**Background**

Optics laboratories position samples, fibres and lenses in three directions, often from a computer and out of reach. We sell to them from a catalogue and need a motorized XYZ translation stage for the optical table. It is a premium product: accuracy comes before cost, but the cost must suit small batches. We expect to sell 300 a year. We are a precision machine shop with little money for dedicated tooling, and one fitter assembles at a bench.

**Goals**

- 12 mm of travel on each of three perpendicular axes, at 2.6 mm/s.
- A working push of 45 N on each axis, in one direction.
- Lift 2 kg on an upright mounting face, with its centre of mass up to 50 mm in front of that face.
- The two horizontal axes bear 88 N straight down.
- Position steps of 0.05 µm or finer, and at most 10 µm of lost motion on reversal.
- Every axis stays put with the power off and can be locked by hand.
- 50,000 full strokes on each axis.

**Constraints**

- It bolts to metric tables with M6 holes on a 25 mm grid. Fixtures on the moving face use M6 at the same pitch.
- Customers swap drives for hand micrometers with 9.525 mm (3/8 inch) barrels.
- It runs from controllers that customers own, one for each axis: 6 V nominal DC motors, up to 12 V and 2.5 W, 5 V logic, two-channel position feedback, and a 15-way high-density D connector. They brake at 4 mm/s² when a limit line opens. A broken limit wire must also stop the axis.
- At most 250 x 225 mm in plan and 275 mm high over the whole travel, without free cables, and under 1.6 kg.
- It must survive a careless 40 N push at its highest point.
- Clean, dry indoor air.

# The design

**1. What the loads come to**

- Lifting: 2 kg and a 0.125 kg carriage weigh 2.125 x 9.81 = 20.9 N.
- A 40 N push at the top, 227 mm above the lowest guide, puts 9.1 N m on it.
- The payload, 50 mm in front of its face, loads the upright guide with 20 N x 60.5 mm = 1.2 N m.

**2. One stage, used three times**

A single-axis stage, 61 x 61 x 20.6 mm, serves all three axes, so its parts run at 900 a year or more. X sits on a 9.5 mm base plate, Y crosswise on X, and Z on a right-angle bracket. 1/8 inch dowels square each joint. The bracket is a 61 mm cube cut back to 9 mm walls and two 5.5 mm webs.

The Z drive stands on top and pushes down. Underneath, it could lift with the motor, but it reaches 135 mm past the stage, whose lower end is only 51 mm above the table. The bracket would have to grow by 84 mm. On top it ends at 247 mm, and springs do the lifting.

Bodies are 6061 aluminium. In steel, the bracket and base plate alone would add about 0.58 kg and break the mass limit.

**3. A guide with almost no friction**

The springs have only about 5 N to spare over the payload. On a greased dovetail 44 mm long, the 1.2 N m gives 27 N at each end, and at friction 0.15 that is 8 N of drag. The load would hang, so the carriage rolls on balls.

Each side has eight 4 mm balls at 4.6 mm pitch between hardened 90° grooves. At 11.8 N m of pitch, an end ball carries 11,800 x 16.1 / 1,777 = 107 N vertically, or 151 N along its 45° contact, which is about 4,600 MPa. I take that as the static limit. Three M3 set screws preload both rows through a thin steel strip.

The cages have no pinion to keep them in step. A cage can creep 3.4 mm before it hinders the springs' return. A full forward stroke pushes back a cage that has crept forward; one that has crept backward is left to the springs.

**4. A screw that only pushes**

The drive's bronze barrel is its nut and fits a split clamp for 9.525 mm, so a hand micrometer fits too. The screw's hard, crowned tip presses on a hard button, and two springs keep the carriage on it. Thread play is therefore always taken up. A nut fixed to the carriage would pull both ways, but would rule out the micrometers.

Each spring gives 12.9 N retracted and 27.3 N at full stroke. The pair's 25.8 N is 1.24 times the lifted weight, or 1.18 times with springs 5% weak. They run beside the base screws, 0.2 mm clear of the M6 heads.

**5. A motor that stands still**

The motor could travel with the screw, but its leads would flex and it would need a second guide against turning. Instead, a cross pin in the screw's tail slides in a slotted sleeve on the gearhead shaft. Play there is lost motion, so a ground 2 mm dowel runs in a slot gauged to 2.02–2.03 mm.

| Demand | Available |
|---|---|
| 45 N work + 55 N springs, at 0.42 N mm/N: 42 N mm | 65 N mm rated, 110 peak |
| 0.042 / (67.49 x 0.73 x 0.0052) = 0.16 A | 0.27 A continuous |
| 0.16 A x 12 Ω + 5.7 V at 10,500 rpm = 7.7 V, 1.3 W | 12 V, 2.5 W |

The 1 mm pitch has a 4.2° lead angle, below the greased thread's friction angle of about 6.6°, so it holds without a brake. Thrust runs from barrel to clamp to base and never enters the gearhead.

**6. Ends that stop in time**

Braking takes 2.6² / (2 x 4) = 0.85 mm. A collar on the screw opens a switch 0.1 mm beyond each end of the stroke, and meets solid metal 1.2 mm later. The switches are normally closed to ground and the pull-ups sit in the D plug, so a wire broken anywhere between them reads as a limit.

**7. Wires and the hand lock**

A flat cable runs from the switches under a cover strip, back past the motor. A junction board on the end cap joins it and the motor leads to one 4.2 mm cable, gripped by a split clamp. Nothing runs through the stages. A slotted 0.8 mm spring-steel plate on each base is pressed onto the carriage by one screw.

**Making**

- Bodies, bracket, clamps and end plates: milled 6061, black anodised.
- Rails: 16MnCr5, milled, case-hardened and ground.
- Drive tubes and caps: turned and milled 6061. Barrel, coupling, collar and drive sleeve: turned phosphor bronze.
- Tip and button: 100Cr6, turned, hardened and ground. Lead screw: turned 303 stainless.
- Locking plate and preload strip: laser-cut 301.
- Ball cages: moulded acetal. At 1,800 a year of one simple shape, they justify the only mould.
- Bought: gear motors, switches, connectors, cables, balls, pins and screws. Springs are coiled and gauged at 46.15 mm.

**Assembly and service**

1. Press the spring posts into the base, stand the loaded cages in their slots, and slide on and screw down the inner rails.
2. Pin the slack springs to their end plate and hook them on the posts while the base is open.
3. Slide on the carriage with its outer rails, screw on both end plates and set the preload.
4. Build the drive in two halves, tighten the fine threads with removable threadlocker, then join the halves.
5. Solder the cable to its board on the bench, plug in the leads and close the cap.
6. Stack X, Y, bracket and Z in that order: centre each carriage, screw its base down through two access holes and clamp in its drive before the next piece goes on.
7. One pinch screw frees a drive for service.

**Check against the brief**

- Travel: met, 12 mm on each axis.
- Speed and push: met by calculation, 2.6 mm/s at 45 N.
- Lifting 2 kg: not met with a cage at its backward stop, otherwise to be tested. The springs lift it by calculation, with a margin of only 18% when they are 5% weak, but that margin of under 4 N must also slide back a cage that has crept backward. The payload's 1.2 N m presses on one cage's balls with 1,200 x 73.6 / 1,777 / cos 45° = 70 N in all, which at friction 0.1 is 7 N of drag. Each cage needs a pinion running in racks on both rails; its room has to be worked out, and so has how it meshes while the rails slide on endwise within the cage's stops; any balls it displaces count against the 40 N push.
- 88 N on the flat axes: met, 5.5 N a ball when centred and about 11 N at the worst end of travel.
- Steps: met in the drive's resolution, 1 mm / (512 x 67.49) = 29 nm. Whether the carriage follows 0.05 µm steps through the friction isn't shown, and must be measured on its face before release.
- Lost motion: to be tested. I estimate 7.8 µm at worst: 4.2 gearhead, 1.7 pin, 1.9 wind-up.
- Holding with power off, and hand lock: met. Until the lock is tight, only the springs resist a push forward; on Z with 2 kg that leaves about 5 N.
- 50,000 strokes: to be tested. The spring loops reach about 1,460 MPa in 2,280 MPa wire. I expect 100,000 strokes, not unlimited life. Wear of the barrel's thread, the drive slot and the gearhead isn't worked out; the same test must measure it, with the lost motion at its end.
- 40 N push: to be tested. With the payload far forward, the Y guide sees 40 N x 206 mm + 20 N x 102 mm = 10.3 N m, against 11.8. The drive clamp's foot is tighter: 40 N x 135 mm over a 2.6 mm lever puts 1,040 N in each M2.5 screw, or about 305 MPa. The motor housing is only 0.55 mm thick where the cable's flat crosses its thread.
- Table, fixtures and micrometers: met. The base plate's slots take M6 at 75 or 100 mm. Some table screws lie under the stack and need a short key from the side.
- Controllers: met by calculation, 7.7 V and 1.3 W at full push against 12 V and 2.5 W, with a two-channel encoder on 5 V and a 15-way high-density D plug.
- Broken limit wire: met. Pull-ups on the junction board would miss a break in the cable beyond it, which would leave the controller's input without one. In the D plug, 5 V is at hand and a break anywhere before it reads as a limit.
- Size: met, 222 x 202 x 247 mm over the whole travel.
- Mass: met, about 1.3 kg estimated.
- Cost: not costed. Parts, gear motors, the cage mould and the fitter's hours have to be priced at 300 a year before release.
- There are no seals, so grease and grooves rely on clean air.

The model that follows still has cages without pinions. I won't release it until that is changed.

design.py (build123d, millimetres) builds the pieces and their assembly, and ends with product, the parts list, where each made piece names the folder of its shop programs. Its other words: bodies: what moves as one, the first standing still; joins: how the copies of a body hold; joints: a tree, each at 0 in the pose drawn; couples: gears, screws, belts and cables; followers: pushed along until they touch; springs: their two ends; cables: drawn only; order: each copy with the way it comes from, and how far; show: about six seconds of the product at work; stands: false if it is held, hung or bolted down; mounted: what a wall, door or bench holds; carries: the load of its use; yearly: how many are made in a year; spec: the ratings, loads, sizes and flows of such a product; drives: what moves each axis; tools: tool points with their payload. Part 1 of 2:

FILE: design.py
import math

from build123d import *


# Metric screws: pitch, clearance hole, counterbore
PITCH = {2: 0.4, 2.5: 0.45, 3: 0.5, 6: 1.0}
CLEAR = {2: 2.2, 2.5: 2.9, 3: 3.4, 6: 6.6}
CBORE = {2: 4.0, 2.5: 4.8, 6: 10.5}
BREAK = 0.3  # broken edges

# One stage: x runs along the travel toward the actuator, z up from the base's underside, the lock is on -y
SIDE = 61.0
HALF = SIDE / 2
HEIGHT = 20.6
STROKE = 12.0
HOME = 6.35  # the retracted carriage stands so far off centre
GRID = 25.0  # metric optical table, M6
G = GRID / 2
DOWEL_D, DOWEL_L, DOWEL_AT = 3.175, 6.35, 20.3  # 1/8 inch dowels
DOWEL_HOLE, DOWEL_DEEP = 3.2, 3.3  # a slip fit, depth
SIDE_PITCH = 15.2
SIDE_X = (-SIDE_PITCH, 0, SIDE_PITCH)
SIDE_DEEP = 4.7
ACROSS = [(0, -G), (0, G)]
ALONG = [(-G, 0), (G, 0)]
DOWELS_ALONG = [(-DOWEL_AT, 0), (DOWEL_AT, 0)]
DOWELS_ACROSS = [(0, -DOWEL_AT), (0, DOWEL_AT)]

# Ball guide: at 4600 MPa on its end balls it bears a pitch moment of 11.8 N m
BALL_D, BALLS, BALL_PITCH = 4.0, 8, 4.6
BALL_Y, BALL_Z = 17.65, 10.1
RAIL_GAP = 2.0
VEE_DEEP = BALL_D / 2 / math.sin(math.radians(45)) - RAIL_GAP / 2
BALL_TURN = math.degrees(1 / (BALL_D * math.cos(math.radians(45))))  # degrees for each mm of travel
RELIEF_W, RELIEF_DEEP = 1.5, 1.85
FLARE_OUT, FLARE_DEEP = 1.1, 0.8  # a cone beyond each end of a groove leads the balls in over 0.6
CAGE_L, CAGE_H, CAGE_T, CAGE_R = 42.0, 6.0, 1.6, 1.0
CAGE_POCKET = BALL_D + 0.1  # spherical: its mouths are 3.8 across, and the ball snaps in
BALL_X = [(k - (BALLS - 1) / 2) * BALL_PITCH for k in range(BALLS)]
# Two tabs of each cage stand in slots of the base. They hold it upright for assembly, and stop it with every ball still on the inner rail
TAB_X, TAB_W, TAB_LOW, CAGE_FREE = 12.0, 5.0, 3.8, 5.2
TAB_SLOT_W, TAB_SLOT_LOW = 2.0, 3.5
TAB_SLOT_L = TAB_W + 2 * CAGE_FREE - math.sqrt(TAB_SLOT_W ** 2 - CAGE_T ** 2)  # between the centres of its ends
TAB_SLOTS = [(x, y) for x in (-TAB_X, TAB_X) for y in (-BALL_Y, BALL_Y)]
STRIP_H, STRIP_T, STRIP_ROOM = 6.4, 0.5, 0.7

# Stage base
FLANGE = 5.8
BASE_SIDE_Z = 3.1
PAD_L, PAD_W, PAD_TOP = 36.6, 21.6, 7.3  # raised centre, the inner rails' shoulder
INNER_SCREW = 12.7
INNER_SCREWS = [(x, y) for x in (-INNER_SCREW, INNER_SCREW) for y in (-INNER_SCREW, INNER_SCREW)]
INNER_SINK = 2.9
BASE_TAPPED = [(0, 0), *ACROSS]
FOOT_Y, FOOT_Z, FOOT_DEEP = 6.7, 2.9, 6.0

# Carriage and its end plates
CAR_W = 60.8
CAR_LOW, ROOF, LIP = 6.3, 13.5, 18.0
CHANNEL_Y = 25.0
CAR_SIDE_Z = 15.5
ACCESS_D = CBORE[6]
CAR_TAPPED = [(0, 0), *[(x, y) for x in (-G, 0, G) for y in (-G, G)]]
OUTER_PITCH, OUTER_Y, OUTER_SEAT = 19.0, 22.6, 17.8
OUTER_X = (-OUTER_PITCH, 0, OUTER_PITCH)
OUTER_SCREWS = [(x, y) for x in OUTER_X for y in (-OUTER_Y, OUTER_Y)]
END_T, END_LOW = 5.1, 6.4
END_H = LIP - 0.05 - END_LOW
END_X = HALF - END_T
END_SCREWS = [(y, z) for y in (-27.6, 27.6) for z in (9.3, 15.1)]
END_SINK, END_DEEP = 2.7, 4.5
BUTTON_D, BUTTON_ROOM, BUTTON_H, BUTTON_SHANK, BUTTON_L = 6.0, 6.2, 1.2, 4.0, 4.6
PRESS = 0.04
CAR_STOP = END_X - PAD_L / 2  # the end plates meet the inner rails' backs so far off centre
CAGE_HOME = HOME / 2 + CAR_STOP / 2 - CAGE_FREE

# Rails: length, width, height, groove above the seat, screws from the back, screws along, depth to which the ends of the back are cut away
HORN_Y, HORN_R = 13.6, 0.5  # outboard of this the inner rails run on into the end plates
INNER_RAIL = (44.0, BALL_Y - RAIL_GAP / 2 - PAD_W / 2, 7.2, BALL_Z - FLANGE, INNER_SCREW - PAD_W / 2, (-INNER_SCREW, INNER_SCREW), HORN_Y - PAD_W / 2)
OUTER_RAIL = (50.0, CHANNEL_Y - BALL_Y - RAIL_GAP / 2, 6.8, ROOF - BALL_Z, CHANNEL_Y - OUTER_Y, OUTER_X, 0)
RAIL_THREAD = 4.5
RECESS_W, RECESS_DEEP, RECESS_TOP, RECESS_R = 6.4, 3.8, 14.2, 2.1  # in the end plates; their floors keep every ball on the outer rail
RECESS_Y = HORN_Y - HORN_R + RECESS_W / 2

# Return springs: music wire EN 10270-1 DH, 2280 MPa, close-wound with full loops and gauged to 5% at the fitted length
# Each gives 12.9 N retracted and 27.3 N at full stroke; the pair lifts 2 kg and the z carriage
SPRING_Y, SPRING_Z = 7.85, 10.4
SPRING_OD, SPRING_WIRE, SPRING_COILS = 5.3, 0.8, 38.25  # the quarter turn crosses the loops
SPRING_FREE = (SPRING_COILS + 1) * SPRING_WIRE + 2 * (SPRING_OD - SPRING_WIRE)  # over the loops
SPRING_TENSION = 6.0  # N, wound in: the coils part at this force
ANCHOR_D, POST_L, CROSS_L = 2.0, 10.0, 8.0
POST_X, POST_NECK, POST_NECK_L, POST_HEAD = 20.7, 1.0, 0.9, 0.8  # the neck holds the loop clear of pad and roof
POST_TOP = SPRING_Z + POST_NECK_L / 2 + POST_HEAD
POST_DEEP = FLANGE + POST_L - POST_TOP
ANCHOR_SINK, NOTCH_W, SEAT_L, SEAT_W = ANCHOR_D + SPRING_WIRE, 5.7, 7.2, 2.1
SWELL = 0.06  # of a grooved pin's ridges, as they sit in the hole
CROSS_X = -HALF + ANCHOR_SINK - ANCHOR_D / 2
HOOK_NEAR, HOOK_FAR = POST_X + POST_NECK / 2 + SPRING_WIRE, CROSS_X - ANCHOR_D / 2 - SPRING_WIRE
SPRING_L = HOOK_NEAR - HOOK_FAR - HOME  # over the loops
SCOOP_D, SCOOP_LOW, SCOOP_FROM, SCOOP_TO = 6.0, 4.9, -25.5, -22.0  # room for the hooking tool

# Locking plate
LOCK_L, LOCK_H, LOCK_T, LOCK_R, LOCK_LOW = 39.4, 20.2, 0.8, 3.2, 0.2
LOCK_SLOT, LOCK_SLOT_W = 19.2, 3.4
LOCK_LOOSE = 0.25  # half a turn of the lock screw

# Barrel clamp
AXIS_Z = 12.7
BARREL_D = 9.525  # 3/8 inch actuator barrel
CLAMP_L, CLAMP_W, CLAMP_T, CLAMP_CORNER = 20.3, 19.1, 10.3, 2.2
CLAMP_BORE, CLAMP_SLIT = 9.55, 1.2
FOOT_GRIP = 11.0
PINCH_Y, PINCH_SEAT, PINCH_DEEP = 6.8, 16.6, 13.2
PINCH_X = CLAMP_L - CLAMP_T / 2

# Base plate
PLATE_L, PLATE_T, WING_T, PLATE_CORNER = 108.0, 9.5, 4.8, 5.0
SLOT_X, SLOT_W, SLOT_WIDE, SLOT_LEDGE = 1.5 * GRID, 6.8, 11.2, 2.4

# Bracket
WALL, WEB = 9.0, 5.5
WEB_R = SIDE - WALL
POCKET_R = 8.5
BRACKET_SEAT = 3.0  # the screw heads lie flush

# Actuator: z runs back from the clamp's outer face, x points to the cover strip
ROLLS = (48.0, 52.0, 62.0)  # each actuator is turned so far in its clamp, toward the lock
TUBE_D, SLEEVE_D, BOSS_D = 12.7, 15.0, 10.2
BARREL_L, SHOULDER_D, SHOULDER_T = 12.0, 12.0, 0.7
BAND_AT, BAND_L, BAND_D = 46.5, 2.5, 12.4
SLEEVE_AT, CAP_AT, CAP_L, BOSS_L = 67.5, 105.3, 5.2, 4.2
HOUSING_AT, HOUSING_END = BAND_AT + BAND_L, 98.5
TUBE_L, HOUSING_L, SLEEVE_L = BAND_AT - SHOULDER_T, HOUSING_END - HOUSING_AT, CAP_AT - SLEEVE_AT
NOSE_SCREW_AT = 3.7
WINDOW_W, WINDOW_R, WINDOW_TO = 8.0, 2.0, 98.0  # the sleeve's slot, in which the cover strip lies on the motor housing
COVER_ARC, COVER_T, COVER_HOLE = 70.0, 0.3, 2.4
COVER_PLAY = 0.2
COVER_AT = SHOULDER_T + 0.3
COVER_L = WINDOW_TO - COVER_PLAY - COVER_AT
CAP_SCREW_Y, CAP_SCREW_SEAT, CAP_GAP = 4.3, 2.0, 0.1
CABLE_D = 4.2

# Barrel and lead screw, greased with PTFE grease
SLIP, FINE, GRUB_L = 0.04, 0.5, 2.0  # slip fit, pitch of the fine threads, length of the M2 set screws
BARREL_THREAD, BARREL_END, BARREL_BORE, BARREL_RELIEF, GROOVE_D, GROOVE_W = 10.0, 6.3, 5.4, 1.0, 9.2, 2.0
BARREL_FLATS, BARREL_FLATS_L = 8.0, 1.5  # for a spanner, ahead of the clamp
SCREW_D, LEAD, THREAD_END = 5.0, 1.0, 14.5
TIP_AT = HOME - CLAMP_L
TIP_OUT, TIP_R, TIP_SHANK, TIP_L, TIP_SEAT = 1.2, 8.0, 2.0, 3.0, 3.5
NOSE_D, NOSE_L = 3.7, 1.5
SCREW_AT = TIP_AT + TIP_OUT

# Limits
# The collar's flat faces push the plungers along the axis, so that side play doesn't shift the home position.
# A switch trips 0.1 beyond each end of the stroke; 1.2 further on (braking takes 0.85) the collar meets the barrel, or a shoulder of the front tube
OVERRUN = 1.3
COLLAR_AT, COLLAR_HUB, COLLAR_L, COLLAR_D, COLLAR_T, COLLAR_BORE = BARREL_END + STROKE + OVERRUN, 6.2, 6.6, 9.1, 1.2, 4.0
COLLAR_END = COLLAR_AT + COLLAR_L
STOP_AT = COLLAR_END + OVERRUN
SWITCH_L, SWITCH_W, SWITCH_H, SWITCH_WAY, SWITCH_WAY_R = 4.2, 3.4, 1.3, 3.8, 1.0
PLUNGER_W, PLUNGER_H, PLUNGER_UP, PLUNGER_OUT, PLUNGER_IN = 1.6, 0.85, 0.3, 2.2, 1.4
PLUNGER_PRESSED, PLUNGER_TRIP = 0.5, 0.6  # at the end of the stroke, and where it opens
SWITCH_BACK = PLUNGER_OUT - PLUNGER_PRESSED + SWITCH_L / 2
SWITCH_AT = (COLLAR_END - COLLAR_T - STROKE - SWITCH_BACK, COLLAR_END + SWITCH_BACK)  # middles of the cases: forward, reverse

# Drive pin and sleeve: on the forward stop the pin is still 2.2 inside the slot; on the reverse stop nothing touches the sleeve
# Their play is backlash of the axis: the pin is a ground dowel, bonded in a reamed hole, and the slot is gauged to its size or 0.01 under
END_ROOM, PIN_HELD = 0.4, 2.2
DRIVE_AT = STOP_AT + END_ROOM
PIN_D, PIN_HOLE, PIN_L, PIN_AT = 2.0, 2.02, 6.0, DRIVE_AT + PIN_HELD + STROKE + OVERRUN
TAIL_D, TAIL_END = COLLAR_BORE - SLIP, PIN_AT + 1.8
DRIVE_D, DRIVE_BORE, DRIVE_HUB, DRIVE_HUB_L, DRIVE_SLOT, DRIVE_FLARE = 6.5, 4.2, 2.02, 5.0, 2.03, 0.8
DRIVE_SLOT_L = PIN_AT + PIN_D / 2 + OVERRUN + END_ROOM - DRIVE_AT
DRIVE_DEEP = TAIL_END + OVERRUN + END_ROOM - DRIVE_AT
DRIVE_L = DRIVE_DEEP + DRIVE_HUB_L
DRIVE_SCREW_AT = DRIVE_AT + DRIVE_DEEP + DRIVE_HUB_L / 2

# Gear motor: the drive sleeve butts on its shaft's shoulder, and its nose is piloted in the coupling and screwed home
SHAFT_D, SHAFT_L, SHAFT_FLAT, SHAFT_FLAT_L, JOURNAL_D, JOURNAL_OUT = 2.0, 4.6, 0.8, 4.0, 3.0, 0.4
GEAR_D, GEAR_L, GEAR_NOSE_D, GEAR_NOSE_L, PILOT_D, PILOT_L = 10.0, 16.0, 8.0, 3.7, 8.5, 1.0
GEAR_AT = DRIVE_AT + DRIVE_L + JOURNAL_OUT + GEAR_NOSE_L
MOTOR_L, ENCODER_L = 20.0, 2.5
ENCODER_END = GEAR_AT + GEAR_L + MOTOR_L + ENCODER_L

# Joints of the tubes: the housing screws onto the coupling; front tube and end cap slide on, and set screws on the underside lock them
TUBE_BORE, WEB_BORE, SPIGOT_D, SPIGOT_L, COUPLING_BORE = BARREL_THREAD - FINE, 7.2, 10.0, 12.0, 7.0
SPIGOT_SEAT = SPIGOT_L + 0.5
COUPLING_SCREWS = (BAND_AT - 9.0, BAND_AT - 3.5)
COUPLING_GROOVE = TUBE_D - 2 * GRUB_L
HOUSING_THREAD, HOUSING_RELIEF_D, HOUSING_RELIEF_W = 11.0, 10.2, 1.0
HOUSING_D, HOUSING_BORE, HOUSING_TAPPED = TUBE_D - SLIP, HOUSING_THREAD - FINE, GEAR_AT - HOUSING_AT + 2 * FINE
FLAT_X, FEED_AT, FEED_L, FEED_W = 6.05, 95.7, 2.0, 3.2  # the way of the flat cable, and the slot through which it goes inside
CAP_SEAT, CAP_SPIGOT, CAP_ROOM, CAP_ROOM_L, CAP_LOCK, CAP_DIMPLE = 12.0, 3.8, 9.0, 3.0, 2.0, 2.1
BUSH_BORE, BUSH_D, BUSH_L = 5.0, 5.2, 9.0

# Boards and connectors
BOARD_T, JUNCTION_T = 0.4, 0.8
BOARD_L, BOARD_W, BOARD_R, BOARD_PLAY = SWITCH_AT[1] - SWITCH_AT[0] + SWITCH_L + 1, 5.0, 1.2, 0.1
BOARD_MID = sum(SWITCH_AT) / 2
BOARD_X = 5.1  # the seat, on which the switches' side lies
FLEX_T, FLEX_PAD_AT, FLEX_WAYS = 0.12, 24.0, [(k - 1.5) * 0.5 for k in range(4)]
JUNCTION_D, JUNCTION_AT = 11.8, CAP_AT - CAP_SPIGOT - JUNCTION_T
ROW_PITCH, LEAD_HOLE, LIMIT_CORE = 1.27, 0.6, (1.9, 3.4)
CABLE_HOLES = [(LIMIT_CORE[0], -LIMIT_CORE[1]), *[(0.6, (k - 2.5) * ROW_PITCH) for k in range(6)], LIMIT_CORE]
CABLE_NETS, FLEX_NETS = ("FWD", "M+", "A", "+5V", "GND", "B", "M-", "REV"), ("FWD", "GND", "GND", "REV")
SOCKET_X, SOCKET_PITCH, SOCKET_T, SOCKET_W, SOCKET_H = -2.4, 0.8, 2.0, 7.0, 2.5  # JST SUR, six ways, top entry
JACK_T, JACK_W, JACK_IN, JACK_OUT, JACK_KEY, JACK_GRIP = 1.3, 5.8, 1.9, 1.4, 0.5, 0.02  # its plug; one corner is cut, as a key
FLEX_X, FLEX_SOCKET_T, FLEX_SOCKET_W, FLEX_SOCKET_H, FLEX_MOUTH, FLEX_IN = 3.4, 2.0, 4.2, 2.6, (0.4, 2.6), 2.0

# DE-15 plug
HOOD_W, HOOD_H, HOOD_L, HOOD_NECK, BOOT_D, BOOT_L = 33.0, 15.0, 32.0, 16.0, 8.0, 12.0
JACK_PITCH, SHELL_W, SHELL_H, SHELL_L = 25.0, 16.9, 8.4, 6.0

UP = (Align.CENTER, Align.CENTER, Align.MIN)
DOWN = (Align.CENTER, Align.CENTER, Align.MAX)


def face_at(origin, outward):
    return Plane(origin=origin, z_dir=outward)


def drill(mouths, outward, d, depth):
    """Holes of one size, from their mouths on a face that looks outward."""
    with Locations(*[face_at(mouth, outward) for mouth in mouths]):
        Cylinder(d / 2, depth, align=DOWN, mode=Mode.SUBTRACT)


def at_height(spots, z):
    return [(x, y, z) for x, y in spots]


def half_section(points):
    """The half section of a turned piece, from (diameter, z) points."""
    with BuildSketch(Plane.XZ) as section:
        Polygon(*[(d / 2, z) for d, z in points], align=None)
    return section.sketch


def tap_room(d):
    """The drill runs this far past the end of a blind thread."""
    return 1.6 * PITCH[d]


def blind_thread(mouths, outward, d, depth):
    drill(mouths, outward, d, depth)
    drill(mouths, outward, d - PITCH[d], depth + tap_room(d))


def make_base_plate():
    with BuildPart() as plate:
        with BuildSketch() as outline:
            Rectangle(PLATE_L, SIDE)
            chamfer(outline.vertices(), PLATE_CORNER)
        extrude(amount=WING_T)
        Box(SIDE, SIDE, PLATE_T, align=UP)
        chamfer(plate.edges().group_by(Axis.Z)[-1], BREAK)
        for width, floor in ((SLOT_W, 0), (SLOT_WIDE, SLOT_LEDGE)):  # M6 table screws on a 25 mm grid
            with BuildSketch(Plane.XY.offset(floor)):
                with GridLocations(2 * SLOT_X + GRID, GRID, 2, 2):
                    SlotCenterToCenter(GRID, width)
            extrude(amount=WING_T, mode=Mode.SUBTRACT)
        drill(at_height(ACROSS, PLATE_T), (0, 0, 1), 6, PLATE_T)
        drill(at_height(DOWELS_ACROSS, PLATE_T), (0, 0, 1), DOWEL_HOLE, DOWEL_DEEP)
    return plate.part


def make_bracket():
    with BuildPart() as bracket:
        with BuildSketch(Plane.XZ):
            Rectangle(SIDE, SIDE, align=(Align.CENTER, Align.MIN))
            with Locations((HALF, SIDE)):
                Circle(WEB_R, mode=Mode.SUBTRACT)
        extrude(amount=HALF, both=True)
        with BuildSketch(Plane.XY.offset(WALL)):
            with Locations((WALL, 0)):
                RectangleRounded(SIDE, SIDE - 2 * WEB, POCKET_R)
                with Locations((HALF, 0)):
                    Rectangle(2 * POCKET_R, SIDE - 2 * WEB)
        extrude(amount=SIDE, mode=Mode.SUBTRACT)
        drill(at_height(ACROSS, WALL), (0, 0, 1), CLEAR[6], WALL)
        drill(at_height(ACROSS, WALL), (0, 0, 1), CBORE[6], WALL - BRACKET_SEAT)
        drill(at_height(DOWELS_ALONG, 0), (0, 0, -1), DOWEL_HOLE, DOWEL_DEEP)
        drill([(-HALF, 0, HALF + u) for u, _ in ALONG], (-1, 0, 0), 6, WALL)
        drill([(-HALF, 0, HALF + u) for u, _ in DOWELS_ALONG], (-1, 0, 0), DOWEL_HOLE, DOWEL_DEEP)
    return bracket.part


def scoop():
    """The room of a ball-nosed cut along the travel."""
    with BuildPart() as room:
        with BuildSketch():
            with Locations(((SCOOP_FROM + SCOOP_TO) / 2, 0)):
                SlotCenterToCenter(SCOOP_TO - SCOOP_FROM, SCOOP_D)
            split(bisect_by=Plane.XZ)
        revolve(axis=Axis.X)
    return room.part


def make_stage_base():
    room = scoop()
    with BuildPart() as base:
        Box(SIDE, SIDE, FLANGE, align=UP)
        chamfer(base.edges().group_by(Axis.Z)[0], BREAK)
        Box(PAD_L, PAD_W, PAD_TOP, align=UP)
        with Locations(*[(0, y, SCOOP_LOW + SCOOP_D / 2) for y in (-SPRING_Y, SPRING_Y)]):
            add(room, mode=Mode.SUBTRACT)
        drill(at_height(ALONG, PAD_TOP), (0, 0, 1), CLEAR[6], PAD_TOP)
        drill(at_height(ALONG, PAD_TOP), (0, 0, 1), CBORE[6], PAD_TOP - FLANGE)
        drill(at_height(BASE_TAPPED, 0), (0, 0, -1), 6, PAD_TOP)
        drill(at_height(DOWELS_ALONG + DOWELS_ACROSS, 0), (0, 0, -1), DOWEL_HOLE, DOWEL_DEEP)
        drill(at_height(INNER_SCREWS, 0), (0, 0, -1), CLEAR[2.5], FLANGE)
        drill(at_height(INNER_SCREWS, 0), (0, 0, -1), CBORE[2.5], INNER_SINK)
        drill([(POST_X, y, FLANGE) for y in (-SPRING_Y, SPRING_Y)], (0, 0, 1), ANCHOR_D, POST_DEEP)
        with BuildSketch(Plane.XY.offset(TAB_SLOT_LOW)):  # stops of the cages
            with Locations(*TAB_SLOTS):
                SlotCenterToCenter(TAB_SLOT_L, TAB_SLOT_W)
        extrude(amount=FLANGE, mode=Mode.SUBTRACT)
        for way in (-1, 1):
            blind_thread([(x, way * HALF, BASE_SIDE_Z) for x in SIDE_X], (0, way, 0), 3, SIDE_DEEP + PITCH[3])
        blind_thread([(HALF, y, FOOT_Z) for y in (-FOOT_Y, FOOT_Y)], (1, 0, 0), 2.5, FOOT_DEEP)
    return base.part


def make_carriage():
    with BuildPart() as carriage:
        with Locations((0, 0, LIP)):
            Box(SIDE, CAR_W, HEIGHT - LIP, align=UP)
        with Locations((0, 0, CAR_LOW)):
            Box(2 * END_X, CAR_W, LIP - CAR_LOW, align=UP)
        chamfer(carriage.edges().group_by(Axis.Z)[-1], BREAK)
        with Locations((0, STRIP_ROOM / 2, ROOF)):
            Box(SIDE, 2 * CHANNEL_Y + STRIP_ROOM, ROOF, align=DOWN, mode=Mode.SUBTRACT)
        top = (0, 0, 1)
        drill(at_height(CAR_TAPPED, HEIGHT), top, 6, HEIGHT - ROOF)  # M6 on the 25 mm optical grid
        drill(at_height(ALONG, HEIGHT), top, ACCESS_D, HEIGHT - ROOF)
        drill(at_height(DOWELS_ALONG, HEIGHT), top, DOWEL_HOLE, DOWEL_DEEP)
        drill(at_height(OUTER_SCREWS, HEIGHT), top, CLEAR[2.5], HEIGHT - ROOF)
        drill(at_height(OUTER_SCREWS, HEIGHT), top, CBORE[2.5], HEIGHT - OUTER_SEAT)
        for way in (-1, 1):
            blind_thread([(x, way * CAR_W / 2, CAR_SIDE_Z) for x in SIDE_X], (0, way, 0), 3, SIDE_DEEP)
            blind_thread([(way * END_X, y, z) for y, z in END_SCREWS], (way, 0, 0), 2.5, END_DEEP)
        drill([(x, CAR_W / 2, BALL_Z) for x in SIDE_X], (0, 1, 0), 3, CAR_W / 2 - CHANNEL_Y)
    return carriage.part


def end_plate_blank(*recesses):
    """An end plate with its outer face on z = 0; x runs across the stage and y is the height in it."""
    with BuildPart() as blank:
        with Locations((0, END_LOW + END_H / 2)):
            Box(CAR_W, END_H, END_T, align=DOWN)
        drill(at_height(END_SCREWS, 0), (0, 0, 1), CLEAR[2.5], END_T)
        drill(at_height(END_SCREWS, 0), (0, 0, 1), CBORE[2.5], END_SINK)
        with BuildSketch(Plane.XY.offset(-END_T)):
            with Locations(*[(side * y, END_LOW) for y in recesses for side in (-1, 1)]):
                RectangleRounded(RECESS_W, 2 * (RECESS_TOP - END_LOW), RECESS_R)
        extrude(amount=RECESS_DEEP, mode=Mode.SUBTRACT)
    return blank.part


def make_thrust_plate():
    blank = end_plate_blank(RECESS_Y, SPRING_Y)  # it passes over the spring posts too
    with BuildPart() as plate:
        add(blank)
        drill([(0, AXIS_Z, 0)], (0, 0, 1), BUTTON_SHANK, END_T)
        drill([(0, AXIS_Z, 0)], (0, 0, 1), BUTTON_ROOM, BUTTON_H)
    return plate.part


def make_spring_plate():
    blank = end_plate_blank(RECESS_Y)
    with BuildPart() as plate:
        add(blank)
        with BuildSketch():
            with Locations(*[(y, SPRING_Z - NOTCH_W / 2) for y in (-SPRING_Y, SPRING_Y)]):
                SlotCenterToCenter(NOTCH_W, NOTCH_W, rotation=90)
        extrude(amount=-END_T, mode=Mode.SUBTRACT)
        with BuildSketch():
            with Locations(*[(y, SPRING_Z) for y in (-SPRING_Y, SPRING_Y)]):
                SlotCenterToCenter(SEAT_L, SEAT_W)
        extrude(amount=-ANCHOR_SINK, mode=Mode.SUBTRACT)
    return plate.part


def rail(length, width, height, groove, screw_y, screw_x, horn):
    """A guide rail: seat on z = 0, back on y = 0, a 90 degree groove with a root relief toward +y."""
    flank = VEE_DEEP - RELIEF_W / 2
    with BuildPart() as bar:
        with BuildSketch(Plane.YZ):
            Rectangle(width, height, align=(Align.MIN, Align.MIN))
            lower = [(width, -VEE_DEEP), (width - flank, -RELIEF_W / 2), (width - RELIEF_DEEP, -RELIEF_W / 2)]
            Polygon(*[(y, groove + z) for y, z in lower], *[(y, groove - z) for y, z in reversed(lower)], align=None, mode=Mode.SUBTRACT)
        extrude(amount=length / 2, both=True)
        flare = VEE_DEEP + FLARE_DEEP
        with Locations(*[face_at((end * (length / 2 + FLARE_OUT), width, groove), (0, -1, 0)) for end in (-1, 1)]):
            Cone(flare, 0, flare, align=UP, mode=Mode.SUBTRACT)
        if horn:
            with BuildSketch():
                with GridLocations(length, 0, 2, 1):
                    RectangleRounded(length - PAD_L, 2 * horn, HORN_R)
            extrude(amount=height, mode=Mode.SUBTRACT)
        blind_thread([(x, screw_y, 0) for x in screw_x], (0, 0, -1), 2.5, RAIL_THREAD)
    return bar.part


def make_inner_rail():
    return rail(*INNER_RAIL)


def make_outer_rail():
    return rail(*OUTER_RAIL)


def make_ball_cage():
    """The balls' centres lie on the x axis; the tabs point to -y."""
    with BuildPart() as cage:
        with BuildSketch():
            RectangleRounded(CAGE_L, CAGE_H, CAGE_R)
            with Locations((-TAB_X, 0), (TAB_X, 0)):
                Rectangle(TAB_W, BALL_Z - TAB_LOW, align=(Align.CENTER, Align.MAX))
        extrude(amount=CAGE_T / 2, both=True)
        with GridLocations(BALL_PITCH, 0, BALLS, 1):
            Sphere(CAGE_POCKET / 2, mode=Mode.SUBTRACT)
    return cage.part


def make_preload_strip():
    with BuildPart() as strip:
        with BuildSketch():
            RectangleRounded(OUTER_RAIL[0], STRIP_H, CAGE_R)
        extrude(amount=STRIP_T)
    return strip.part


def make_locking_plate():
    with BuildPart() as plate:
        with BuildSketch():
            with Locations((0, LOCK_LOW + LOCK_H / 2)):
                RectangleRounded(LOCK_L, LOCK_H, LOCK_R)
            with Locations(*[(x, BASE_SIDE_Z) for x in SIDE_X]):
                Circle(CLEAR[3] / 2, mode=Mode.SUBTRACT)
            with Locations((0, CAR_SIDE_Z)):
                SlotOverall(LOCK_SLOT, LOCK_SLOT_W, mode=Mode.SUBTRACT)
        extrude(amount=LOCK_T)
    return plate.part


def make_barrel_clamp():
    with BuildPart() as clamp:
        with BuildSketch(Plane.YZ.offset(CLAMP_L)) as front:
            Rectangle(CLAMP_W, HEIGHT, align=(Align.CENTER, Align.MIN))
            chamfer(front.vertices().group_by(Axis.Y)[-1], CLAMP_CORNER)
            with Locations((0, AXIS_Z)):
                Circle(CLAMP_BORE / 2, mode=Mode.SUBTRACT)  # 3/8 inch barrel
                Rectangle(CLAMP_W, CLAMP_SLIT, align=(Align.MIN, Align.CENTER), mode=Mode.SUBTRACT)
        extrude(amount=-CLAMP_T)
        Box(CLAMP_L, CLAMP_W, FLANGE, align=(Align.MIN, Align.CENTER, Align.MIN))
        feet = [(CLAMP_L, y, FOOT_Z) for y in (-FOOT_Y, FOOT_Y)]
        drill(feet, (1, 0, 0), CLEAR[2.5], CLAMP_L)
        drill(feet, (1, 0, 0), CBORE[2.5], CLAMP_L - FOOT_GRIP)
        pinch = [(PINCH_X, PINCH_Y, HEIGHT)]
        drill(pinch, (0, 0, 1), CBORE[2.5], HEIGHT - PINCH_SEAT)
        drill(pinch, (0, 0, 1), CLEAR[2.5], HEIGHT - AXIS_Z)
        blind_thread(pinch, (0, 0, 1), 2.5, PINCH_DEEP)
    return clamp.part


BUTTON = [(0, 0), (BUTTON_D, 0), (BUTTON_D, -BUTTON_H), (BUTTON_SHANK + PRESS, -BUTTON_H), (BUTTON_SHANK + PRESS, BREAK - BUTTON_L),
          (BUTTON_SHANK + PRESS - 2 * BREAK, -BUTTON_L), (0, -BUTTON_L)]


def make_thrust_button():
    with BuildPart() as button:
        revolve(half_section(BUTTON), Axis.Z)
    return button.part


def make_return_spring():
    with BuildPart() as spring:
        with BuildSketch():
            Circle(SPRING_OD / 2)
            Circle(SPRING_OD / 2 - SPRING_WIRE, mode=Mode.SUBTRACT)
        extrude(amount=SPRING_L)
        drill([(0, SPRING_OD / 2, SPRING_WIRE + POST_NECK / 2)], (0, 1, 0), ANCHOR_D, SPRING_OD)
        drill([(SPRING_OD / 2, 0, SPRING_L - SPRING_WIRE - ANCHOR_D / 2)], (1, 0, 0), ANCHOR_D, SPRING_OD)
    return spring.part


def groove(d, floor, z):
    """A set screw's groove in a half section, with z rising."""
    return [(d, z - GROOVE_W / 2), (floor, z - GROOVE_W / 2), (floor, z + GROOVE_W / 2), (d, z + GROOVE_W / 2)]


def make_barrel():
    relief = SHOULDER_T + BARREL_RELIEF
    with BuildPart() as barrel:
        revolve(half_section([
            (SCREW_D, -BARREL_L), (BARREL_D - 2 * BREAK, -BARREL_L), (BARREL_D, BREAK - BARREL_L), (BARREL_D, 0),
            (SHOULDER_D, 0), (SHOULDER_D, SHOULDER_T), (GROOVE_D, SHOULDER_T), (GROOVE_D, relief), (BARREL_THREAD, relief),
            *groove(BARREL_THREAD, GROOVE_D, NOSE_SCREW_AT), (BARREL_THREAD, BARREL_END - BREAK), (BARREL_THREAD - 2 * BREAK, BARREL_END),
            (BARREL_BORE, BARREL_END), (BARREL_BORE, 0), (SCREW_D, 0)]), Axis.Z)
        with Locations(*[(0, side * BARREL_FLATS, -BARREL_L) for side in (-1, 1)]):
            Box(BARREL_D, BARREL_FLATS, BARREL_FLATS_L, align=UP, mode=Mode.SUBTRACT)
    return barrel.part


def cable_flat(z0, z1):
    """The flat under the cover strip, on which the flat cable lies."""
    with Locations((FLAT_X, 0, z0)):
        Box(TUBE_D, TUBE_D, z1 - z0, align=(Align.MIN, Align.CENTER, Align.MIN), mode=Mode.SUBTRACT)


def side_plane(x, z):
    """A sketch plane that faces the cover strip, its x along the actuator."""
    return Plane(origin=(x, 0, z), x_dir=(0, 0, 1), z_dir=(1, 0, 0))


def make_front_tube():
    tapped, stop, seat = BARREL_END + 2 * FINE - SHOULDER_T, STOP_AT - SHOULDER_T, TUBE_L - SPIGOT_SEAT
    with BuildPart() as tube:
        revolve(half_section([
            (BARREL_THREAD, BREAK), (BARREL_THREAD + 2 * BREAK, 0), (TUBE_D, 0), (TUBE_D, TUBE_L), (SPIGOT_D + 2 * BREAK, TUBE_L), (SPIGOT_D, TUBE_L - BREAK),
            (SPIGOT_D, seat), (WEB_BORE, seat), (WEB_BORE, stop), (TUBE_BORE, stop), (TUBE_BORE, tapped), (BARREL_THREAD, tapped)]), Axis.Z)
        cable_flat(BOARD_MID - SHOULDER_T, TUBE_L)
        with BuildSketch(side_plane(BOARD_X, BOARD_MID - SHOULDER_T)):  # seat of the switch board
            RectangleRounded(BOARD_L + 2 * BOARD_PLAY, BOARD_W + 2 * BOARD_PLAY, BOARD_R)
        extrude(amount=TUBE_D, mode=Mode.SUBTRACT)
        with BuildSketch(side_plane(0, BOARD_MID - SHOULDER_T)):  # way of the switches
            RectangleRounded(BOARD_L + 2 * BOARD_PLAY, SWITCH_WAY, SWITCH_WAY_R)
        extrude(amount=TUBE_D, mode=Mode.SUBTRACT)
        drill([(TUBE_D / 2, 0, NOSE_SCREW_AT - SHOULDER_T)], (1, 0, 0), 2, TUBE_D / 2)
        drill([(-TUBE_D / 2, 0, z - SHOULDER_T) for z in COUPLING_SCREWS], (-1, 0, 0), 2, TUBE_D / 2)
    return tube.part


def make_motor_coupling():
    front, relief, end = SPIGOT_D - SLIP, BAND_L + HOUSING_RELIEF_W, GEAR_AT - BAND_AT
    pilot, thread_end, core_end = end - PILOT_L, end - GEAR_NOSE_L - 2 * FINE, end - GEAR_NOSE_L - 4 * FINE
    with BuildPart() as coupling:
        revolve(half_section([
            (COUPLING_BORE, -SPIGOT_L), (front - 2 * BREAK, -SPIGOT_L), (front, BREAK - SPIGOT_L),
            *[corner for z in COUPLING_SCREWS for corner in groove(front, COUPLING_GROOVE, z - BAND_AT)], (front, 0), (BAND_D, 0), (BAND_D, BAND_L),
            (HOUSING_RELIEF_D, BAND_L), (HOUSING_RELIEF_D, relief), (HOUSING_THREAD, relief), (HOUSING_THREAD, end - BREAK), (HOUSING_THREAD - 2 * BREAK, end),
            (PILOT_D + BREAK, end), (PILOT_D, end - BREAK / 2), (PILOT_D, pilot), (GEAR_NOSE_D, pilot), (GEAR_NOSE_D, thread_end),
            (GEAR_NOSE_D - FINE, thread_end), (GEAR_NOSE_D - FINE, core_end), (COUPLING_BORE, core_end)]), Axis.Z)
    return coupling.part


def make_motor_housing():
    with BuildPart() as housing:
        revolve(half_section([
            (HOUSING_THREAD, BREAK / 2), (HOUSING_THREAD + BREAK, 0), (HOUSING_D, 0), (HOUSING_D, HOUSING_L), (HOUSING_BORE, HOUSING_L),
            (HOUSING_BORE, HOUSING_TAPPED), (HOUSING_THREAD, HOUSING_TAPPED)]), Axis.Z)
        cable_flat(0, FEED_AT - HOUSING_AT)
        with BuildSketch(side_plane(0, FEED_AT - HOUSING_AT)):
            SlotOverall(FEED_W, FEED_L, rotation=90)
        extrude(amount=TUBE_D, mode=Mode.SUBTRACT)
    return housing.part


def make_rear_sleeve():
    shoulder = HOUSING_END - SLEEVE_AT
    with BuildPart() as sleeve:
        revolve(half_section([
            (TUBE_D, BREAK), (TUBE_D + 2 * BREAK, 0), (SLEEVE_D - 2 * BREAK, 0), (SLEEVE_D, BREAK), (SLEEVE_D, SLEEVE_L - BREAK), (SLEEVE_D - 2 * BREAK, SLEEVE_L),
            (CAP_SEAT + 2 * BREAK, SLEEVE_L), (CAP_SEAT, SLEEVE_L - BREAK), (CAP_SEAT, shoulder), (TUBE_D, shoulder)]), Axis.Z)
        with BuildSketch(side_plane(0, 0)):
            RectangleRounded(2 * (WINDOW_TO - SLEEVE_AT), WINDOW_W, WINDOW_R)
        extrude(amount=SLEEVE_D, mode=Mode.SUBTRACT)
        drill([(-SLEEVE_D / 2, 0, SLEEVE_L - CAP_LOCK)], (-1, 0, 0), 2, SLEEVE_D / 2)
    return sleeve.part


CAP_OUTSIDE = [(SLEEVE_D, 0), (SLEEVE_D, CAP_L - BREAK), (SLEEVE_D - 2 * BREAK, CAP_L), (BOSS_D, CAP_L), (BOSS_D, CAP_L + BOSS_L - BREAK),
               (BOSS_D - 2 * BREAK, CAP_L + BOSS_L), (BUSH_BORE, CAP_L + BOSS_L)]
CAP_SCREWS = [(y, CAP_L / 2) for y in (-CAP_SCREW_Y, CAP_SCREW_Y)]


def make_end_cap():
    spigot = CAP_SEAT - SLIP
    with BuildPart() as cap:
        revolve(half_section([
            *CAP_OUTSIDE, (BUSH_BORE, CAP_ROOM_L - CAP_SPIGOT), (CAP_ROOM, CAP_ROOM_L - CAP_SPIGOT), (CAP_ROOM, -CAP_SPIGOT),
            (spigot - 2 * BREAK, -CAP_SPIGOT), (spigot, BREAK - CAP_SPIGOT), (spigot, 0)]), Axis.Z)
        drill([(-SLEEVE_D / 2, 0, -CAP_LOCK)], (-1, 0, 0), CAP_DIMPLE, GRUB_L)  # the set screw clocks and holds it here
        Box(SLEEVE_D, 2 * SLEEVE_D, CAP_L + BOSS_L, align=(Align.MIN, Align.CENTER, Align.MIN), mode=Mode.SUBTRACT)
        drill([(0, y, z) for y, z in CAP_SCREWS], (1, 0, 0), 2, SLEEVE_D)
    return cap.part


def make_cable_clamp():
    with BuildPart() as clamp:
        revolve(half_section([*[(d, max(z, CAP_GAP)) for d, z in CAP_OUTSIDE], (BUSH_BORE, CAP_GAP)]), Axis.Z)
        split(bisect_by=Plane.YZ)
        mouths = [(SLEEVE_D / 2, y, z) for y, z in CAP_SCREWS]
        drill(mouths, (1, 0, 0), CLEAR[2], SLEEVE_D / 2)
        drill(mouths, (1, 0, 0), CBORE[2], SLEEVE_D / 2 - CAP_SCREW_SEAT)
    return clamp.part


def make_lead_screw():
    shoulder, end, seat = COLLAR_AT - SCREW_AT, TAIL_END - SCREW_AT, TIP_SEAT
    with BuildPart() as screw:
        revolve(half_section([
            (0, seat), (TIP_SHANK, seat), (TIP_SHANK, 0), (NOSE_D, 0), (NOSE_D, NOSE_L), (SCREW_D, NOSE_L + (SCREW_D - NOSE_D) / 2),
            (SCREW_D, shoulder), (TAIL_D, shoulder), (TAIL_D, end - BREAK), (TAIL_D - 2 * BREAK, end), (0, end)]), Axis.Z)
        drill([(0, TAIL_D / 2, PIN_AT - SCREW_AT)], (0, 1, 0), PIN_HOLE, TAIL_D)
    return screw.part


def crown(r):
    """How far the tip's crown lies behind its apex at a radius."""
    return TIP_R - math.sqrt(TIP_R ** 2 - r ** 2)


def make_screw_tip():
    """Its apex is the origin; the shoulder takes the thrust."""
    rim, shank_r, end = NOSE_D / 2, (TIP_SHANK - SLIP) / 2, TIP_OUT + TIP_L
    with BuildPart() as tip:
        with BuildSketch(Plane.XZ):
            with BuildLine():
                Polyline((rim, crown(rim)), (rim, TIP_OUT), (shank_r, TIP_OUT), (shank_r, end - BREAK), (shank_r - BREAK, end), (0, end), (0, 0))
                RadiusArc((0, 0), (rim, crown(rim)), -TIP_R)
            make_face()
        revolve(axis=Axis.Z)
    return tip.part


def make_limit_collar():
    flange = COLLAR_L - COLLAR_T
    with BuildPart() as collar:
        revolve(half_section([(COLLAR_BORE, 0), (COLLAR_HUB, 0), (COLLAR_HUB, flange), (COLLAR_D, flange), (COLLAR_D, COLLAR_L), (COLLAR_BORE, COLLAR_L)]), Axis.Z)
    return collar.part


def make_drive_sleeve():
    mouth = DRIVE_SLOT / 2 + DRIVE_FLARE
    with BuildPart() as sleeve:
        Cylinder(DRIVE_D / 2, DRIVE_L, align=UP)
        drill([(0, 0, 0)], (0, 0, -1), DRIVE_BORE, DRIVE_DEEP)
        drill([(0, 0, 0)], (0, 0, -1), DRIVE_HUB, DRIVE_L)
        Cone(DRIVE_BORE / 2 + BREAK, DRIVE_BORE / 2, BREAK, align=UP, mode=Mode.SUBTRACT)
        with BuildSketch(Plane.XZ):
            SlotOverall(2 * DRIVE_SLOT_L, DRIVE_SLOT, rotation=90)
            Polygon((-mouth, 0), (mouth, 0), (0, mouth), align=None)  # leads the drive pin in
        extrude(amount=DRIVE_D, both=True, mode=Mode.SUBTRACT)
        drill([(DRIVE_D / 2, 0, DRIVE_SCREW_AT - DRIVE_AT)], (1, 0, 0), 2, DRIVE_D / 2)
    return sleeve.part


def make_cover_strip():
    with BuildPart() as cover:
        with BuildSketch(Plane.XZ.rotated((0, 0, -COVER_ARC / 2))):
            with Locations((TUBE_D / 2, 0)):
                Rectangle(COVER_T, COVER_L, align=(Align.MIN, Align.MIN))
        revolve(axis=Axis.Z, revolution_arc=COVER_ARC)
        with BuildSketch(side_plane(0, COVER_L / 2)):
            RectangleRounded(COVER_L, WINDOW_W - 2 * COVER_PLAY, WINDOW_R)
        extrude(amount=TUBE_D, mode=Mode.INTERSECT)
        drill([(TUBE_D, 0, NOSE_SCREW_AT - COVER_AT)], (1, 0, 0), COVER_HOLE, TUBE_D)
    return cover.part


def make_switch_board():
    with BuildPart() as board:
        with BuildSketch():
            RectangleRounded(BOARD_L, BOARD_W, BOARD_R)
        extrude(amount=BOARD_T)
    return board.part


def make_junction_board():
    with BuildPart() as board:
        Cylinder(JUNCTION_D / 2, JUNCTION_T, align=UP)
        drill(at_height(CABLE_HOLES, JUNCTION_T), (0, 0, 1), LEAD_HOLE, JUNCTION_T)
    return board.part


# Bought parts

def make_gearhead():
    with BuildPart() as gearhead:
        Cylinder(GEAR_D / 2, GEAR_L, align=UP)
        Cylinder((PILOT_D - SLIP / 2) / 2, PILOT_L - BREAK / 2, align=DOWN)
        Cylinder(GEAR_NOSE_D / 2, GEAR_NOSE_L, align=DOWN)
        drill([(0, 0, -GEAR_NOSE_L)], (0, 0, -1), JOURNAL_D + SLIP, 2 * GEAR_NOSE_L + SLIP)
    return gearhead.part


def make_gearhead_shaft():
    shoulder = -GEAR_NOSE_L - JOURNAL_OUT
    with BuildPart() as shaft:
        with Locations((0, 0, shoulder)):
            Cylinder(JOURNAL_D / 2, 2 * GEAR_NOSE_L + JOURNAL_OUT, align=UP)
            Cylinder(SHAFT_D / 2, SHAFT_L, align=DOWN)
        with Locations((SHAFT_FLAT, 0, shoulder - SHAFT_L)):
            Box(SHAFT_D, SHAFT_D, SHAFT_FLAT_L, align=(Align.MIN, Align.CENTER, Align.MIN), mode=Mode.SUBTRACT)
    return shaft.part


def make_motor():
    with BuildPart() as motor:
        Cylinder(GEAR_D / 2, MOTOR_L, align=UP)
        chamfer(motor.edges().filter_by(GeomType.CIRCLE), BREAK)
    return motor.part


def make_encoder():
    with BuildPart() as encoder:
        Cylinder(GEAR_D / 2, ENCODER_L, align=UP)
        chamfer(encoder.edges().sort_by(Axis.Z)[-1], BREAK)
    return encoder.part


def keyed(grow):
    """The outline of the motor's plug."""
    with BuildSketch() as outline:
        Rectangle(JACK_T + grow, JACK_W + grow)
        chamfer(outline.vertices().group_by(Axis.X)[0].sort_by(Axis.Y)[0], JACK_KEY)
    return outline.sketch


def make_motor_socket():
    """Its mouth lies on z = 0."""
    outline = keyed(0)
    with BuildPart() as socket:
        Box(SOCKET_T, SOCKET_W, SOCKET_H, align=UP)
        extrude(outline, amount=JACK_IN, mode=Mode.SUBTRACT)
    return socket.part


def make_motor_plug():
    outline = keyed(JACK_GRIP)
    with BuildPart() as plug:
        extrude(outline, amount=JACK_IN)
        extrude(outline, amount=-JACK_OUT)
    return plug.part


def make_limit_socket():
    with BuildPart() as socket:
        Box(FLEX_SOCKET_T, FLEX_SOCKET_W, FLEX_SOCKET_H, align=UP)
        Box(*FLEX_MOUTH, FLEX_IN, align=UP, mode=Mode.SUBTRACT)
    return socket.part


def make_limit_switch():
    """It lies on z = 0, and its plunger comes out toward +x."""
    with BuildPart() as case:
        Box(SWITCH_L, SWITCH_W, SWITCH_H, align=UP)
        with Locations((SWITCH_L / 2, 0, PLUNGER_UP + PLUNGER_H / 2)):
            Box(2 * (PLUNGER_OUT + PLUNGER_IN), PLUNGER_W + SLIP, PLUNGER_H + SLIP, mode=Mode.SUBTRACT)
    return case.part


def make_switch_plunger():
    with BuildPart() as plunger:
        with Locations((SWITCH_L / 2 - PLUNGER_IN, 0, PLUNGER_UP)):
            Box(PLUNGER_OUT + PLUNGER_IN, PLUNGER_W, PLUNGER_H, align=(Align.MIN, Align.CENTER, Align.MIN))
        fillet(plunger.edges().filter_by(Axis.Z).group_by(Axis.X)[-1], 0.4 * PLUNGER_W)
    return plunger.part


def make_cable_bush():
    with BuildPart() as bush:
        Cylinder(BUSH_D / 2, BUSH_L, align=UP)
        Cylinder(CABLE_D / 2, BUSH_L, align=UP, mode=Mode.SUBTRACT)
    return bush.part


def make_plug_hood():
    """It lies on z = 0; the cable comes in at x = 0 and the pins point to +x."""
    with BuildPart() as hood:
        with BuildSketch():
            half = [(BOOT_L, HOOD_NECK / 2), (BOOT_L + HOOD_L / 2, HOOD_NECK / 2 + 1), (BOOT_L + HOOD_L / 2 + 4, HOOD_W / 2), (BOOT_L + HOOD_L, HOOD_W / 2)]
            Polygon(*[(x, -y) for x, y in half], *reversed(half), align=None)
        extrude(amount=HOOD_H)
        chamfer(hood.edges().filter_by(Plane.XY), 1)
        with BuildSketch(Plane.YZ):
            with Locations((0, HOOD_H / 2)):
                Circle(BOOT_D / 2)
        extrude(amount=BOOT_L)
        with BuildSketch(Plane.YZ.offset(BOOT_L + 4)):  # knobs of the jack screws
            with Locations((0, HOOD_H / 2)):
                with GridLocations(JACK_PITCH, 0, 2, 1):
                    RegularPolygon(3, 10)
        extrude(amount=HOOD_L / 2)
    return hood.part

def make_plug_shell():
    """The mating face of a DE-15 plug, to IEC 60807."""
    with BuildPart() as shell:
        with BuildSketch(Plane.YZ):
            RectangleRounded(JACK_PITCH + 5.8, 12.5, 1)
        extrude(amount=0.8)
        with BuildSketch(Plane.YZ) as dee:
            Trapezoid(SHELL_W + 1.6, SHELL_H + 0.8, 80, rotation=180)
            fillet(dee.vertices(), 2.4)
            offset(amount=-0.4, mode=Mode.SUBTRACT)
            for y, z in ((0.6, 2), (-0.6, 0), (0.6, -2)):
                with Locations((y, z)):
                    with GridLocations(2.3, 0, 5, 1):
                        Circle(0.4)
            with GridLocations(JACK_PITCH, 0, 2, 1):
                Circle(1.4)
        extrude(amount=SHELL_L)
    return shell.part


def shank(d, length):
    return [(d, 0), (d, 0.12 * d - length), (0.76 * d, -length), (0, -length)]


def socket_screw(outline, top, key, depth):
    with BuildPart() as screw:
        revolve(half_section(outline), Axis.Z)
        with BuildSketch(Plane.XY.offset(top)):
            RegularPolygon(key / 2, 6, major_radius=False)
        extrude(amount=-depth, mode=Mode.SUBTRACT)
    return screw.part


def make_cap_screw(d, length):
    """ISO 4762"""
    head, key = {2: (3.8, 1.5), 2.5: (4.5, 2), 6: (10, 5)}[d]
    return socket_screw([(0, d), (0.9 * head, d), (head, 0.9 * d), (head, 0), *shank(d, length)], d, key, 0.55 * d)


def make_set_screw(d, length):
    """ISO 4026"""
    return socket_screw([(0, 0), *shank(d, length)], 0, {2: 0.9, 3: 1.5}[d], 0.39 * length)


def make_button_screw(length):
    """ISO 7380, M3"""
    d, head, high, rim, crown, key = 3, 5.7, 1.65, 0.25, 2.6, 2
    with BuildPart() as screw:
        with BuildSketch(Plane.XZ):
            with BuildLine():
                Polyline((head / 2, rim), (head / 2, 0), *[(across / 2, z) for across, z in shank(d, length)], (0, high), (crown / 2, high))
                RadiusArc((crown / 2, high), (head / 2, rim), d)
            make_face()
        revolve(axis=Axis.Z)
        with BuildSketch(Plane.XY.offset(high)):
            RegularPolygon(key / 2, 6, major_radius=False)
        extrude(amount=-1, mode=Mode.SUBTRACT)
    return screw.part


def make_dowel(d, length):
    with BuildPart() as pin:
        Cylinder(d / 2, length, align=UP)
        chamfer(pin.edges().filter_by(GeomType.CIRCLE), d / 10)
    return pin.part


def make_grooved_pin(d, length, start, end):
    pin = make_dowel(d, length)
    with BuildPart() as grooved:
        add(pin)
        with Locations((0, 0, start)):
            Cylinder((d + SWELL) / 2, end - start, align=UP)
    return grooved.part


def make_spring_post():
    """DIN 1469: a grooved pin with a neck for the spring's loop."""
    pin = make_grooved_pin(ANCHOR_D, POST_L, BREAK, POST_L / 2)
    with BuildPart() as post:
        add(pin)
        with BuildSketch(Plane.XY.offset(POST_L - POST_HEAD)):
            Circle(ANCHOR_D)
            Circle(POST_NECK / 2, mode=Mode.SUBTRACT)
        extrude(amount=-POST_NECK_L, mode=Mode.SUBTRACT)
    return post.part


def make_ball():
    with BuildPart() as ball:
        Sphere(BALL_D / 2)
    return ball.part


# Places, with all three axes retracted
AXES = ("x", "y", "z")
BRACKET = Pos(HOME, -HOME, PLATE_T + 2 * HEIGHT)
BASES = [Pos(0, 0, PLATE_T) * Rot(0, 0, -90), Pos(0, -HOME, PLATE_T + HEIGHT), BRACKET * Pos(-HALF, 0, HALF) * Rot(0, -90, 0)]
CARRIAGES = [base * Pos(HOME, 0, 0) for base in BASES]
CAGES = [base * Pos(CAGE_HOME, 0, 0) for base in BASES]
CLAMPS = [base * Pos(HALF, 0, 0) for base in BASES]
ACTUATORS = [clamp * Plane(origin=(CLAMP_L, 0, AXIS_Z), x_dir=(0, 0, 1), z_dir=(1, 0, 0)).location * Rot(0, 0, roll) for clamp, roll in zip(CLAMPS, ROLLS)]
NEAR_END = Plane(origin=(HALF, 0, 0), x_dir=(0, 1, 0), z_dir=(1, 0, 0)).location
FAR_END = Rot(0, 0, 180) * NEAR_END
UPRIGHT = Rot(90, 0, 0)  # a flat piece stood along the travel, its thickness toward the lock
BOARD_SEAT = Plane(origin=(BOARD_X + BOARD_T, 0, 0), x_dir=(0, 0, 1), z_dir=(-1, 0, 0)).location
SWITCHES = [BOARD_SEAT * Pos(z, 0, BOARD_T) * Rot(0, 0, turn) for z, turn in zip(SWITCH_AT, (0, 180))]
MOTOR_SOCKET, LIMIT_SOCKET = Pos(SOCKET_X, 0, JUNCTION_AT - SOCKET_H), Pos(FLEX_X, 0, JUNCTION_AT - FLEX_SOCKET_H)
PLUGS = [Pos(72, 57, 0) * Rot(0, 0, 180), Pos(95, 95, 0) * Rot(0, 0, 180), Pos(48, 132, 0) * Rot(0, 0, 20)]


def on(frames, *places):
    return [frame * place for frame in frames for place in places]


def facing(origin, outward):
    return face_at(origin, outward).location


def along(z):
    return Pos(0, 0, z)


def copies(piece, places):
    return [place * piece for place in places]


def point(frame, x=0.0, y=0.0, z=0.0):
    return [round(v, 4) for v in (frame * Pos(x, y, z)).position]


def way(frame, x=0.0, y=0.0, z=0.0):
    return [round(b - a, 6) for a, b in zip(frame.position, (frame * Pos(x, y, z)).position)]


def of(piece, stage, each=1):
    """The copies of a piece that belong to one stage."""
    return [f"{piece}-{stage * each + k + 1}" for k in range(each)]


def one(piece, stage):
    return of(piece, stage)[0]


def base_parts(i):
    counts = {"Stage base": 1, "Inner rail": 2, "Inner rail screw": 4, "Spring post": 2, "Locking plate": 1, "Plate screw": 3,
              "Barrel clamp": 1, "Foot screw": 2, "Pinch screw": 1, "Stacking screw": 2, "Barrel": 1, "Front tube": 1, "Nose screw": 1,
              "Motor coupling": 1, "Motor housing": 1, "Gearhead": 1, "Motor": 1, "Encoder": 1, "Junction board": 1, "Switch board": 1,
              "Limit switch": 2, "Cover strip": 1, "End cap": 1, "Cable bush": 1, "Cable clamp": 1, "Cap screw": 2,
              "Coupling screw": 2, "Rear sleeve": 1, "Cap set screw": 1, "Motor socket": 1, "Motor plug": 1, "Limit socket": 1}
    return [copy for piece, each in counts.items() for copy in of(piece, i, each)]


def carriage_parts(i):
    counts = {"Carriage": 1, "Outer rail": 2, "Outer rail screw": 6, "Preload strip": 1, "Preload screw": 3, "Thrust plate": 1, "Thrust button": 1,
              "Spring plate": 1, "End plate screw": 8, "Spring pin": 2, "Return spring": 2}
    return [copy for piece, each in counts.items() for copy in of(piece, i, each)]


def ball_row(i, side):
    return [of("Ball cage", i, 2)[side], *of("Guide ball", 2 * i + side, BALLS)]


LINKS = ("frame", "x carriage", "y carriage", "z carriage")
SIDES = ("lock side", "preload side")
LIMITS = ("forward", "reverse")
TURNS = 360 * STROKE / LEAD  # of a screw, in degrees


def bodies():
    found = {"frame": ["Base plate-1", *base_parts(0), *of("Alignment dowel", 0, 2)],
             "x carriage": [*carriage_parts(0), *base_parts(1), *of("Alignment dowel", 1, 2)],
             "y carriage": [*carriage_parts(1), "Bracket-1", *of("Bracket screw", 0, 2), *base_parts(2), *of("Alignment dowel", 1, 4)],
             "z carriage": carriage_parts(2)}
    for i, axis in enumerate(AXES):
        found[f"{axis} screw"] = [one(piece, i) for piece in ("Lead screw", "Screw tip", "Limit collar", "Drive pin")]
        found[f"{axis} lock"] = of("Lock screw", i)
        found[f"{axis} rotor"] = [one(piece, i) for piece in ("Gearhead shaft", "Drive sleeve", "Sleeve screw")]
        for k in (0, 1):
            cage, first, *others = ball_row(i, k)
            found[f"{axis} cage, {SIDES[k]}"] = [cage, *others]
            found[f"{axis} ball, {SIDES[k]}"] = [first]
            found[f"{axis} {LIMITS[k]} plunger"] = [of("Switch plunger", i, 2)[k]]
    return found


def joints(i):
    axis, fixed, push, centre = AXES[i], LINKS[i], way(BASES[i], -1), point(ACTUATORS[i], z=TIP_AT)
    found = [{"name": axis, "type": "slide", "on": fixed, "moves": LINKS[i + 1], "at": point(CARRIAGES[i], z=BALL_Z), "axis": push, "range": [0, STROKE]},
             {"name": f"{axis} screw", "type": "screw", "on": fixed, "moves": f"{axis} screw", "at": centre, "axis": push, "pitch": LEAD, "range": [0, TURNS]},
             {"name": f"{axis} lock", "type": "screw", "on": LINKS[i + 1], "moves": f"{axis} lock", "at": point(CARRIAGES[i], 0, -HALF, CAR_SIDE_Z), "axis": way(BASES[i], y=1),
              "pitch": PITCH[3], "range": [0, 360 * LOCK_LOOSE / PITCH[3]]},
             {"name": f"{axis} rotor", "type": "hinge", "on": fixed, "moves": f"{axis} rotor", "at": point(ACTUATORS[i], z=GEAR_AT), "axis": push}]
    for k, pressed in enumerate((0, PLUNGER_PRESSED)):
        cage, ball, plunger = f"{axis} cage, {SIDES[k]}", f"{axis} ball, {SIDES[k]}", f"{axis} {LIMITS[k]} plunger"
        found.append({"name": cage, "type": "slide", "on": fixed, "moves": cage, "at": point(CAGES[i], 0, (2 * k - 1) * BALL_Y, BALL_Z), "axis": push, "range": [0, STROKE / 2]})
        found.append({"name": ball, "type": "hinge", "on": cage, "moves": ball, "at": point(CAGES[i], BALL_X[0], (2 * k - 1) * BALL_Y, BALL_Z), "axis": way(BASES[i], z=2 * k - 1)})
        found.append({"name": plunger, "type": "slide", "on": fixed, "moves": plunger, "at": point(ACTUATORS[i] * SWITCHES[k], SWITCH_L / 2, 0, PLUNGER_UP + PLUNGER_H / 2),
                      "axis": way(ACTUATORS[i] * SWITCHES[k], -1), "range": [-pressed, PLUNGER_OUT - pressed]})
    return found


def couples(i):
    """Gearhead shaft and screw turn as one, through sleeve and pin; the balls roll, and take their cage half as far as the carriage goes."""
    axis = AXES[i]
    return [{"follows": f"{axis} rotor", "drive": f"{axis} screw", "ratio": 1, "between": [one("Drive sleeve", i), one("Drive pin", i)]},
            *[{"follows": f"{axis} cage, {SIDES[k]}", "drive": axis, "ratio": 0.5, "between": [ball_row(i, k)[1], of("Outer rail", i, 2)[k]], "friction": True, "planet": True} for k in (0, 1)],
            *[{"follows": f"{axis} ball, {SIDES[k]}", "drive": axis, "ratio": BALL_TURN, "between": [ball_row(i, k)[1], of("Inner rail", i, 2)[k]], "friction": True, "planet": True} for k in (0, 1)]]


def followers(i):
    """The screw only pushes: the springs keep the carriage on its tip and make the return stroke."""
    return [{"joint": AXES[i], "between": [one("Thrust button", i), one("Screw tip", i)], "toward": -1},
            *[{"joint": f"{AXES[i]} {limit} plunger", "between": [plunger, one("Limit collar", i)], "toward": -1} for limit, plunger in zip(LIMITS, of("Switch plunger", i, 2))]]


def joins(i):
    """Glue is retaining compound on tip, collar, drive pin and rear sleeve, epoxy under the boards, and the cover strip's adhesive back."""
    pressed = [("Thrust button", "Thrust plate"), ("Motor plug", "Motor socket")]
    bonded = [("Screw tip", "Lead screw"), ("Limit collar", "Lead screw"), ("Drive pin", "Lead screw"), ("Rear sleeve", "Motor housing"), ("Junction board", "End cap"),
              ("Switch board", "Front tube"), ("Cover strip", "Front tube"), ("Cover strip", "Motor housing")]
    return [*[[one(a, i), one(b, i), "press"] for a, b in pressed], *[[one(a, i), one(b, i), "glue"] for a, b in bonded],
            *[[post, one("Stage base", i), "press"] for post in of("Spring post", i, 2)],
            *[[ball, cage, "snap"] for cage, _, *balls in (ball_row(i, 0), ball_row(i, 1)) for ball in balls],
            *[[switch, one("Switch board", i), "solder"] for switch in of("Limit switch", i, 2)],
            *[[one(socket, i), one("Junction board", i), "solder"] for socket in ("Motor socket", "Limit socket")],
            [one("Barrel", i), one("Barrel clamp", i), "clamp"]]
